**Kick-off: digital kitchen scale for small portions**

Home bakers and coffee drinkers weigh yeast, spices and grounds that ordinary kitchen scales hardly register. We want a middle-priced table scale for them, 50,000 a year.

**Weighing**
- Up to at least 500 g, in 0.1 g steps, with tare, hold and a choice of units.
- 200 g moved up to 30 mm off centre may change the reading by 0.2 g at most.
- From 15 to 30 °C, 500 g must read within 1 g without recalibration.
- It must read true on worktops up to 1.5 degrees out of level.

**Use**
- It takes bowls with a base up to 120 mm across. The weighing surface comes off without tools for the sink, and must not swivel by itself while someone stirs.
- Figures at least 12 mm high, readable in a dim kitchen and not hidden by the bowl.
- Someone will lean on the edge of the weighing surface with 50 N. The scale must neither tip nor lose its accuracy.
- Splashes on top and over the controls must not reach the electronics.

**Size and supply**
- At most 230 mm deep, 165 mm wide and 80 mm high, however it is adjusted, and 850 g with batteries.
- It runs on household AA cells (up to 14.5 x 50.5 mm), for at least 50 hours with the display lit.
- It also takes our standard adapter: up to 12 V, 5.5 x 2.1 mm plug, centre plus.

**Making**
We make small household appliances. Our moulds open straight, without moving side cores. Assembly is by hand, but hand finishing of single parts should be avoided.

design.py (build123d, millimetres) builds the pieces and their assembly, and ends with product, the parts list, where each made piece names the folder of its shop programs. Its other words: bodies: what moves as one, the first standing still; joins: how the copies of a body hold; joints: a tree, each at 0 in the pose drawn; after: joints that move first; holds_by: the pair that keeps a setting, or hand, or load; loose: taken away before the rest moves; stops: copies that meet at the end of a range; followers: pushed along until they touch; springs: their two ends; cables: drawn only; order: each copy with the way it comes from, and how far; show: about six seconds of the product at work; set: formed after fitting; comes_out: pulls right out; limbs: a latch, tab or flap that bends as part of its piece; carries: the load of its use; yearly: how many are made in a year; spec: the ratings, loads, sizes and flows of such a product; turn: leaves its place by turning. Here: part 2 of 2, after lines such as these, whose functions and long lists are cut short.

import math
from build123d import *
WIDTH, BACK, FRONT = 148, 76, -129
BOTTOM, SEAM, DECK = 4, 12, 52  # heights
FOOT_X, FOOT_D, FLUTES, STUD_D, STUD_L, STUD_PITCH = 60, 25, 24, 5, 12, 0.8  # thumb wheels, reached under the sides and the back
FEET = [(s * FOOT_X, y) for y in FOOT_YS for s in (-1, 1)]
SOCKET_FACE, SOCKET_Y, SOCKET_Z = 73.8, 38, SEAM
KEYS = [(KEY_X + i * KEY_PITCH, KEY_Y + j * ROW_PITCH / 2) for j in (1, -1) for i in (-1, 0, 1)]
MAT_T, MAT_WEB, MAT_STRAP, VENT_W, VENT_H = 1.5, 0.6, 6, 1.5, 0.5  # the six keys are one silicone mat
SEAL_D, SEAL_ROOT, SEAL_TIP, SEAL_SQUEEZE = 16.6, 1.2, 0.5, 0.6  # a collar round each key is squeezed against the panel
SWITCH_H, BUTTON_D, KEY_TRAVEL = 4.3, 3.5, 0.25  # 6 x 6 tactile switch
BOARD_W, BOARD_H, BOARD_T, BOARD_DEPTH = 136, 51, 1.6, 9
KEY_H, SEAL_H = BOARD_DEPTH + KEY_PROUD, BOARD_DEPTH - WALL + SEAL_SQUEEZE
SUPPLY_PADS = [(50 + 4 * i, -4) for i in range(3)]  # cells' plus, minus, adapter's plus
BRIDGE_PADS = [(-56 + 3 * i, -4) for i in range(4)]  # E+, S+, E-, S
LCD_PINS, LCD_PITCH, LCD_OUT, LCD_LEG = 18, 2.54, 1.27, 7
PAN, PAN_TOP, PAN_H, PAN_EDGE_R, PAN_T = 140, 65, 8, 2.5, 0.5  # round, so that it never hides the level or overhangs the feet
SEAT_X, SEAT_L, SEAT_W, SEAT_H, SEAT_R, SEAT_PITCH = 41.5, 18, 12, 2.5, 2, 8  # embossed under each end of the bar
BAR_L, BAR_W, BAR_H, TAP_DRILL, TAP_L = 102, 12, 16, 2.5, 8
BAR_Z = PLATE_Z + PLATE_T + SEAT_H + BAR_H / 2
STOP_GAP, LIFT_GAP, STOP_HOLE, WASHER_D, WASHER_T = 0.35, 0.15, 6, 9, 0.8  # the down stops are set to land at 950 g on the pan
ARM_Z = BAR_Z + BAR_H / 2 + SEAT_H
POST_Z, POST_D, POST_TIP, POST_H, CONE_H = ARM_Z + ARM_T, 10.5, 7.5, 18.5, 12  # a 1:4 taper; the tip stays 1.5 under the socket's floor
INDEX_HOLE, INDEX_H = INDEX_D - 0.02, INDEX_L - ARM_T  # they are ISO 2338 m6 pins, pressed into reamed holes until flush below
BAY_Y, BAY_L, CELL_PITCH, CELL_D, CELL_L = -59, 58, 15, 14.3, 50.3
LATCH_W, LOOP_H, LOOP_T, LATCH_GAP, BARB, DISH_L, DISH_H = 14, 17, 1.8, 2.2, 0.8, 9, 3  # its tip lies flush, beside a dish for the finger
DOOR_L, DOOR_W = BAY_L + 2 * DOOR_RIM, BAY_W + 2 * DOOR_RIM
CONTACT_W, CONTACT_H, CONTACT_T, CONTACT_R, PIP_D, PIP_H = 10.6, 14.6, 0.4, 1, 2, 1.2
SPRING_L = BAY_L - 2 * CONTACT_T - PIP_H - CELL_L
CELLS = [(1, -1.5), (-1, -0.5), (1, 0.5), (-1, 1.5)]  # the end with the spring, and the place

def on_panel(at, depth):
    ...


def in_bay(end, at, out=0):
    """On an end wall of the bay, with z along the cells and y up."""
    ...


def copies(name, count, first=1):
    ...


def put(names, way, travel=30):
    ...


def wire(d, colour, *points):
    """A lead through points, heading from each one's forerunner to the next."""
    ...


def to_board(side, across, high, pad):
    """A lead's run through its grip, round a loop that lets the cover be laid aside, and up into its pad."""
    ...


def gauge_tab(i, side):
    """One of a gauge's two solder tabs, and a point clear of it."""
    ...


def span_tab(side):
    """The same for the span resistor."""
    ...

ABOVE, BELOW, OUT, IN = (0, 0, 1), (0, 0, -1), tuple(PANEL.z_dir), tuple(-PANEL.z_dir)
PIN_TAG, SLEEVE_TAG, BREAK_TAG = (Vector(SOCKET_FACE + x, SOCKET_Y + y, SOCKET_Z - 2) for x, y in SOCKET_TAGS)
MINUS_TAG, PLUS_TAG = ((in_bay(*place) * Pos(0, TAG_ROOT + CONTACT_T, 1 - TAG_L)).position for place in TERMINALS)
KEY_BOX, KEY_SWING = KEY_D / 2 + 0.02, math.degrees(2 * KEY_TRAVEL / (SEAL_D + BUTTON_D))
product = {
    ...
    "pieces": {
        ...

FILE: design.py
        "Stop washer": {"bought": "large or penny washer ISO7093 M3, 9 x 0.8, zinc steel", "material": "mild steel", "finish": "zinc steel", "grams": 0.35},
        "Down stop": {"bought": "ISO7045 M3x25"},
        "Plate screw": {"bought": "TAPPING 2.9x9.5"},
        "Case screw": {"bought": "TAPPING 2.9x9.5"},
        "Board screw": {"bought": "TAPPING 2.2x9.5"},
    },

    "bodies": {
        "frame": ["Base-1"],
        "free end": ["Bracket-1", "Post-1", *copies("Index pin", 4), *copies("Bracket screw", 2), *copies("Down stop", 2), *copies("Up stop", 2), *copies("Stop washer", 2)],
        "pan": ["Carrier-1", "Pan-1"],
        **{f"switch {i}": [f"Switch button-{i}"] for i in range(1, 7)},
        **{f"foot {i}": [f"Foot stud-{i}", f"Foot-{i}"] for i in range(1, 5)},
    },
    "joins": [
        ["Pan-1", "Carrier-1", "rests"],
        ["Post-1", "Bracket-1", "stake"],
        *[[name, "Bracket-1", "press"] for name in copies("Index pin", 4)],
        ["Battery door-1", "Base-1", "snap"],  # unlatched, it swings down about its tabs and comes off
        *[[name, "Bracket-1", "glue"] for name in copies("Down stop", 2) + copies("Up stop", 2)],  # thread lock, once they are set
        ["Light guide-1", "Board-1", "glue"],  # white adhesive film, which scatters the light upward and isn't drawn
        ["LCD-1", "Light guide-1", "glue"],  # a frame of adhesive film
        ["LCD digits-1", "LCD-1", "glue"],
        *[[name, "Cover-1", "glue"] for name in ("Overlay-1", "Window pane-1", "Bubble level-1")],
        *[[name, "Load cell-1", "glue"] for name in (*copies("Strain gauge", 4), "Span resistor-1")],
        *[[name, "Board-1", "solder"] for name in copies("Switch", 6) + copies("LCD pin", LCD_PINS)],
        *[[name, "Base-1", "press"] for name in copies("Foot insert", 4)],  # pressed in hot, so that the plastic fills their knurl
        *[[name, "Base-1", "stake"] for name in copies("Bridge contact", 3) + copies("Terminal contact", 2)],  # their tags are bent over
        *[[spring, contact, "solder"] for spring, contact in zip(copies("Battery spring", 4), ["Terminal contact-1", *copies("Bridge contact", 3)])],
    ],
    "joints": [
        # The bar's four hinges guide the free end as a parallelogram; nothing slides
        {"name": "weigh", "type": "slide", "on": "frame", "moves": "free end", "at": [SEAT_X, 0, BAR_Z], "axis": BELOW, "range": [-LIFT_GAP, STOP_GAP]},
        # The carrier seats on the taper, without play. Lifted off its pegs it turns, and it drops back onto them at each quarter turn
        {"name": "pan", "type": "turn-slide", "on": "free end", "moves": "pan", "at": [0, 0, POST_Z + POST_H], "axis": ABOVE,
         "range": {"slide": [0, 25], "turn": [0, 90]}, "after": {"pan.slide": INDEX_H}, "loose": True},
        *[{"name": f"switch {i}", "type": "slide", "on": "frame", "moves": f"switch {i}", "at": tuple(on_panel(at, BOARD_DEPTH - SWITCH_H).position), "axis": IN, "range": [0, KEY_TRAVEL]}
          for i, at in enumerate(KEYS, 1)],
        # A foot levels over its first 7 mm; its thread locks itself under the scale's weight
        *[{"name": f"foot {i}", "type": "screw", "on": "frame", "moves": f"foot {i}", "at": [x, y, BOTTOM], "axis": BELOW, "pitch": STUD_PITCH, "range": [0, 360 * STUD_L / STUD_PITCH],
           "holds_by": [f"Foot insert-{i}", f"Foot stud-{i}"], "comes_out": True} for i, (x, y) in enumerate(FEET, 1)],
    ],
    "limbs": [
        {"name": "latch", "of": "Battery door-1", "box": [[-LATCH_W, -DOOR_W / 2 - 7, -1], [LATCH_W, -DOOR_W / 2 - 1, LOOP_H + LOOP_T + 1]],
         "at": [0, BAY_Y - DOOR_W / 2 - 1, BOTTOM + LOOP_H + LOOP_T / 2], "axis": [1, 0, 0], "range": [0, math.degrees(LATCH_GAP / (LOOP_H + LOOP_T / 2))]},
        *[{"name": f"key {i}", "of": "Key mat-1", "box": [[x - KEY_BOX, y - KEY_BOX, VENT_H], [x + KEY_BOX, y + KEY_BOX, KEY_H + 1]],
           "at": tuple(on_panel((x, y + SEAL_D / 2), BOARD_DEPTH - MAT_T + MAT_WEB / 2).position), "axis": [1, 0, 0], "range": [0, KEY_SWING]} for i, (x, y) in enumerate(KEYS, 1)],
    ],
    "stops": [{"joint": "weigh", "at": at, "between": [name, "Cell plate-1"]} for at, stop in ((STOP_GAP, "Down stop"), (-LIFT_GAP, "Stop washer")) for name in copies(stop, 2)],
    "followers": [{"joint": f"switch {i}", "between": [f"Switch button-{i}", f"key {i}"], "toward": -1} for i in range(1, 7)],
    "springs": [
        {"copy": "Load cell-1", "from": ["frame", [-SEAT_X, 0, BAR_Z - BAR_H / 2]], "to": ["free end", [SEAT_X, 0, BAR_Z + BAR_H / 2]]},
        *[{"copy": f"Battery spring-{i}", "from": ["frame", tuple(in_bay(*place, CONTACT_T).position)], "to": ["frame", tuple(in_bay(*place, CONTACT_T + SPRING_L).position)]}
          for i, place in enumerate(CELLS, 1)],
    ],

    "cables": [
        wire(1.2, "black", MINUS_TAG, MINUS_TAG + (5, 3, 1), (64, -55, 15), (68.5, -28, 11.5), (68.5, 10, 11), (66.8, 22, 11), (66.8, SOCKET_Y - 6, 8.5),
             BREAK_TAG + (3.2, -3, -1.5), BREAK_TAG + (2.5, 1, -1), BREAK_TAG),
        wire(1.2, "red", PLUS_TAG, PLUS_TAG + (6, -3, 1), *to_board(1, 0, 3, SUPPLY_PADS[0])),
        wire(1.2, "black", SLEEVE_TAG, SLEEVE_TAG + (-1.3, -6, 0), (64.8, 22, 11), (66.5, -30, 12), *to_board(1, 0, 0.6, SUPPLY_PADS[1])),
        wire(1.2, "red", PIN_TAG, PIN_TAG + (2, -4.5, 0), (62.8, 22, 11), (63, -30, 12), *to_board(1, 0, 1.8, SUPPLY_PADS[2])),
        *[wire(0.3, "orange", *gauge_tab(i, side), *gauge_tab(i + 1, side)[::-1]) for i, side in enumerate((-1, 1, -1, 1))],  # the bridge's ring
        # These leave from the bar's fixed end, bedded in the gauges' silicone coat, which isn't drawn
        wire(0.8, "red", *gauge_tab(1, 1), (-26, 8, BAR_Z + 6), (-32, 5, ARM_Z), (-36, -8, ARM_Z), *span_tab(-1)[::-1]),
        wire(0.8, "red", *span_tab(1), (-44, -32, BAR_Z), *to_board(-1, -0.35, 1.2, BRIDGE_PADS[0])),
        wire(0.8, "green", *gauge_tab(0, -1), (-40, -32, BAR_Z), *to_board(-1, -0.35, 0.4, BRIDGE_PADS[1])),
        wire(0.8, "black", *gauge_tab(0, 1), (-30, 4, ARM_Z), (-31, -12, ARM_Z), (-42, -32, BAR_Z), *to_board(-1, 0.35, 1.2, BRIDGE_PADS[2])),
        wire(0.8, "white", *gauge_tab(3, -1), (-33, -20, BAR_Z), (-38, -32, BAR_Z), *to_board(-1, 0.35, 0.4, BRIDGE_PADS[3])),
    ],
    "order": [
        {"put": ["Base-1"]},
        put(copies("Foot insert", 4), BELOW),
        put(copies("Foot stud", 4) + copies("Foot", 4), BELOW),
        *[step for i, contact in enumerate(["Terminal contact-1", *copies("Bridge contact", 3)], 1) for step in (
            {"group": f"contact {i}", "steps": [{"put": [contact]}, put(f"Battery spring-{i}", (-CELLS[i - 1][0], 0, 0))]}, put(f"@contact {i}", BELOW))],
        put("Terminal contact-2", BELOW),
        put(["DC socket-1", "DC socket metal-1"], ABOVE),
        {"group": "arm", "steps": [{"put": ["Bracket-1"]}, put(copies("Index pin", 4), ABOVE), put("Post-1", ABOVE)]},
        {"group": "cell", "steps": [
            {"put": ["Load cell-1"]}, put(copies("Strain gauge", 2), ABOVE), put(copies("Strain gauge", 2, 3), BELOW), put("Span resistor-1", (0, -1, 0))]},
        {"group": "weighing unit", "steps": [
            {"put": ["@cell"]},  # corner-trimmed first: in a test rig its hinges are filed until 200 g reads alike within 0.1 g at the middle and at 35 mm each way
            put("@arm", ABOVE), put(copies("Bracket screw", 2), BELOW), put("Cell plate-1", BELOW), put(copies("Cell screw", 2), BELOW),
            put(copies("Down stop", 2), ABOVE), put(copies("Stop washer", 2), BELOW), put(copies("Up stop", 2), BELOW, 40)]},  # set with the pan's weight on the post
        put("@weighing unit", ABOVE),
        put(copies("Plate screw", 4), ABOVE),
        {"group": "board", "steps": [
            {"put": ["Board-1"]}, put(copies("Switch", 6) + copies("Switch button", 6), OUT), put("Light guide-1", OUT),
            put(["LCD-1", "LCD digits-1", *copies("LCD pin", LCD_PINS)], OUT)]},
        {"group": "top", "steps": [
            {"put": ["Cover-1"]}, put("Key mat-1", IN, 60), put("@board", IN, 60), put("Board clamp-1", BELOW), put(copies("Board screw", 3), BELOW)]},
        put("@top", ABOVE, 60),  # after the leads are soldered and pushed into their grips
        put(copies("Case screw", 4), BELOW, 50),
        put("Window pane-1", OUT),
        put("Overlay-1", OUT),
        put("Bubble level-1", ABOVE),  # bonded with its bubble centred, once a test pan is level
        put("Carrier-1", ABOVE),
        put("Pan-1", ABOVE),
        put(copies("AA cell", 4), BELOW),
        {"put": ["Battery door-1"], "turn": {"at": [0, BAY_Y + DOOR_W / 2, BOTTOM], "axis": [1, 0, 0], "angle": 15}, "path": [[0, -1.4, -0.4], [0, 0, -30]]},
    ],
    "show": [
        {"move": {"key 3": KEY_SWING}, "seconds": 0.4},
        {"move": {"key 3": 0}, "seconds": 0.2},
        {"light": True, "seconds": 0.6},
        {"move": {"weigh": 0.22}, "seconds": 1},  # 600 g
        {"move": {"key 2": KEY_SWING}, "seconds": 0.4},
        {"move": {"key 2": 0, "weigh": STOP_GAP}, "seconds": 0.5},  # an overload, caught by the stops
        {"move": {"weigh": 0}, "seconds": 0.5},
        {"move": {"pan.slide": 25}, "seconds": 0.8},
        {"move": {"pan.turn": 45}, "seconds": 1},  # off its pegs, it turns
        {"move": {"pan.turn": 0}, "seconds": 1},
        {"move": {"pan.slide": 0}, "seconds": 0.8},  # drops onto its pegs, square
    ],
    "carries": [{"on": ["Pan-1"], "newtons": 6}],
    "spec": {"size": [BACK - FRONT, WIDTH, PAN_TOP], "grams": 680, "volts": 6, "watts": 0.15},
}
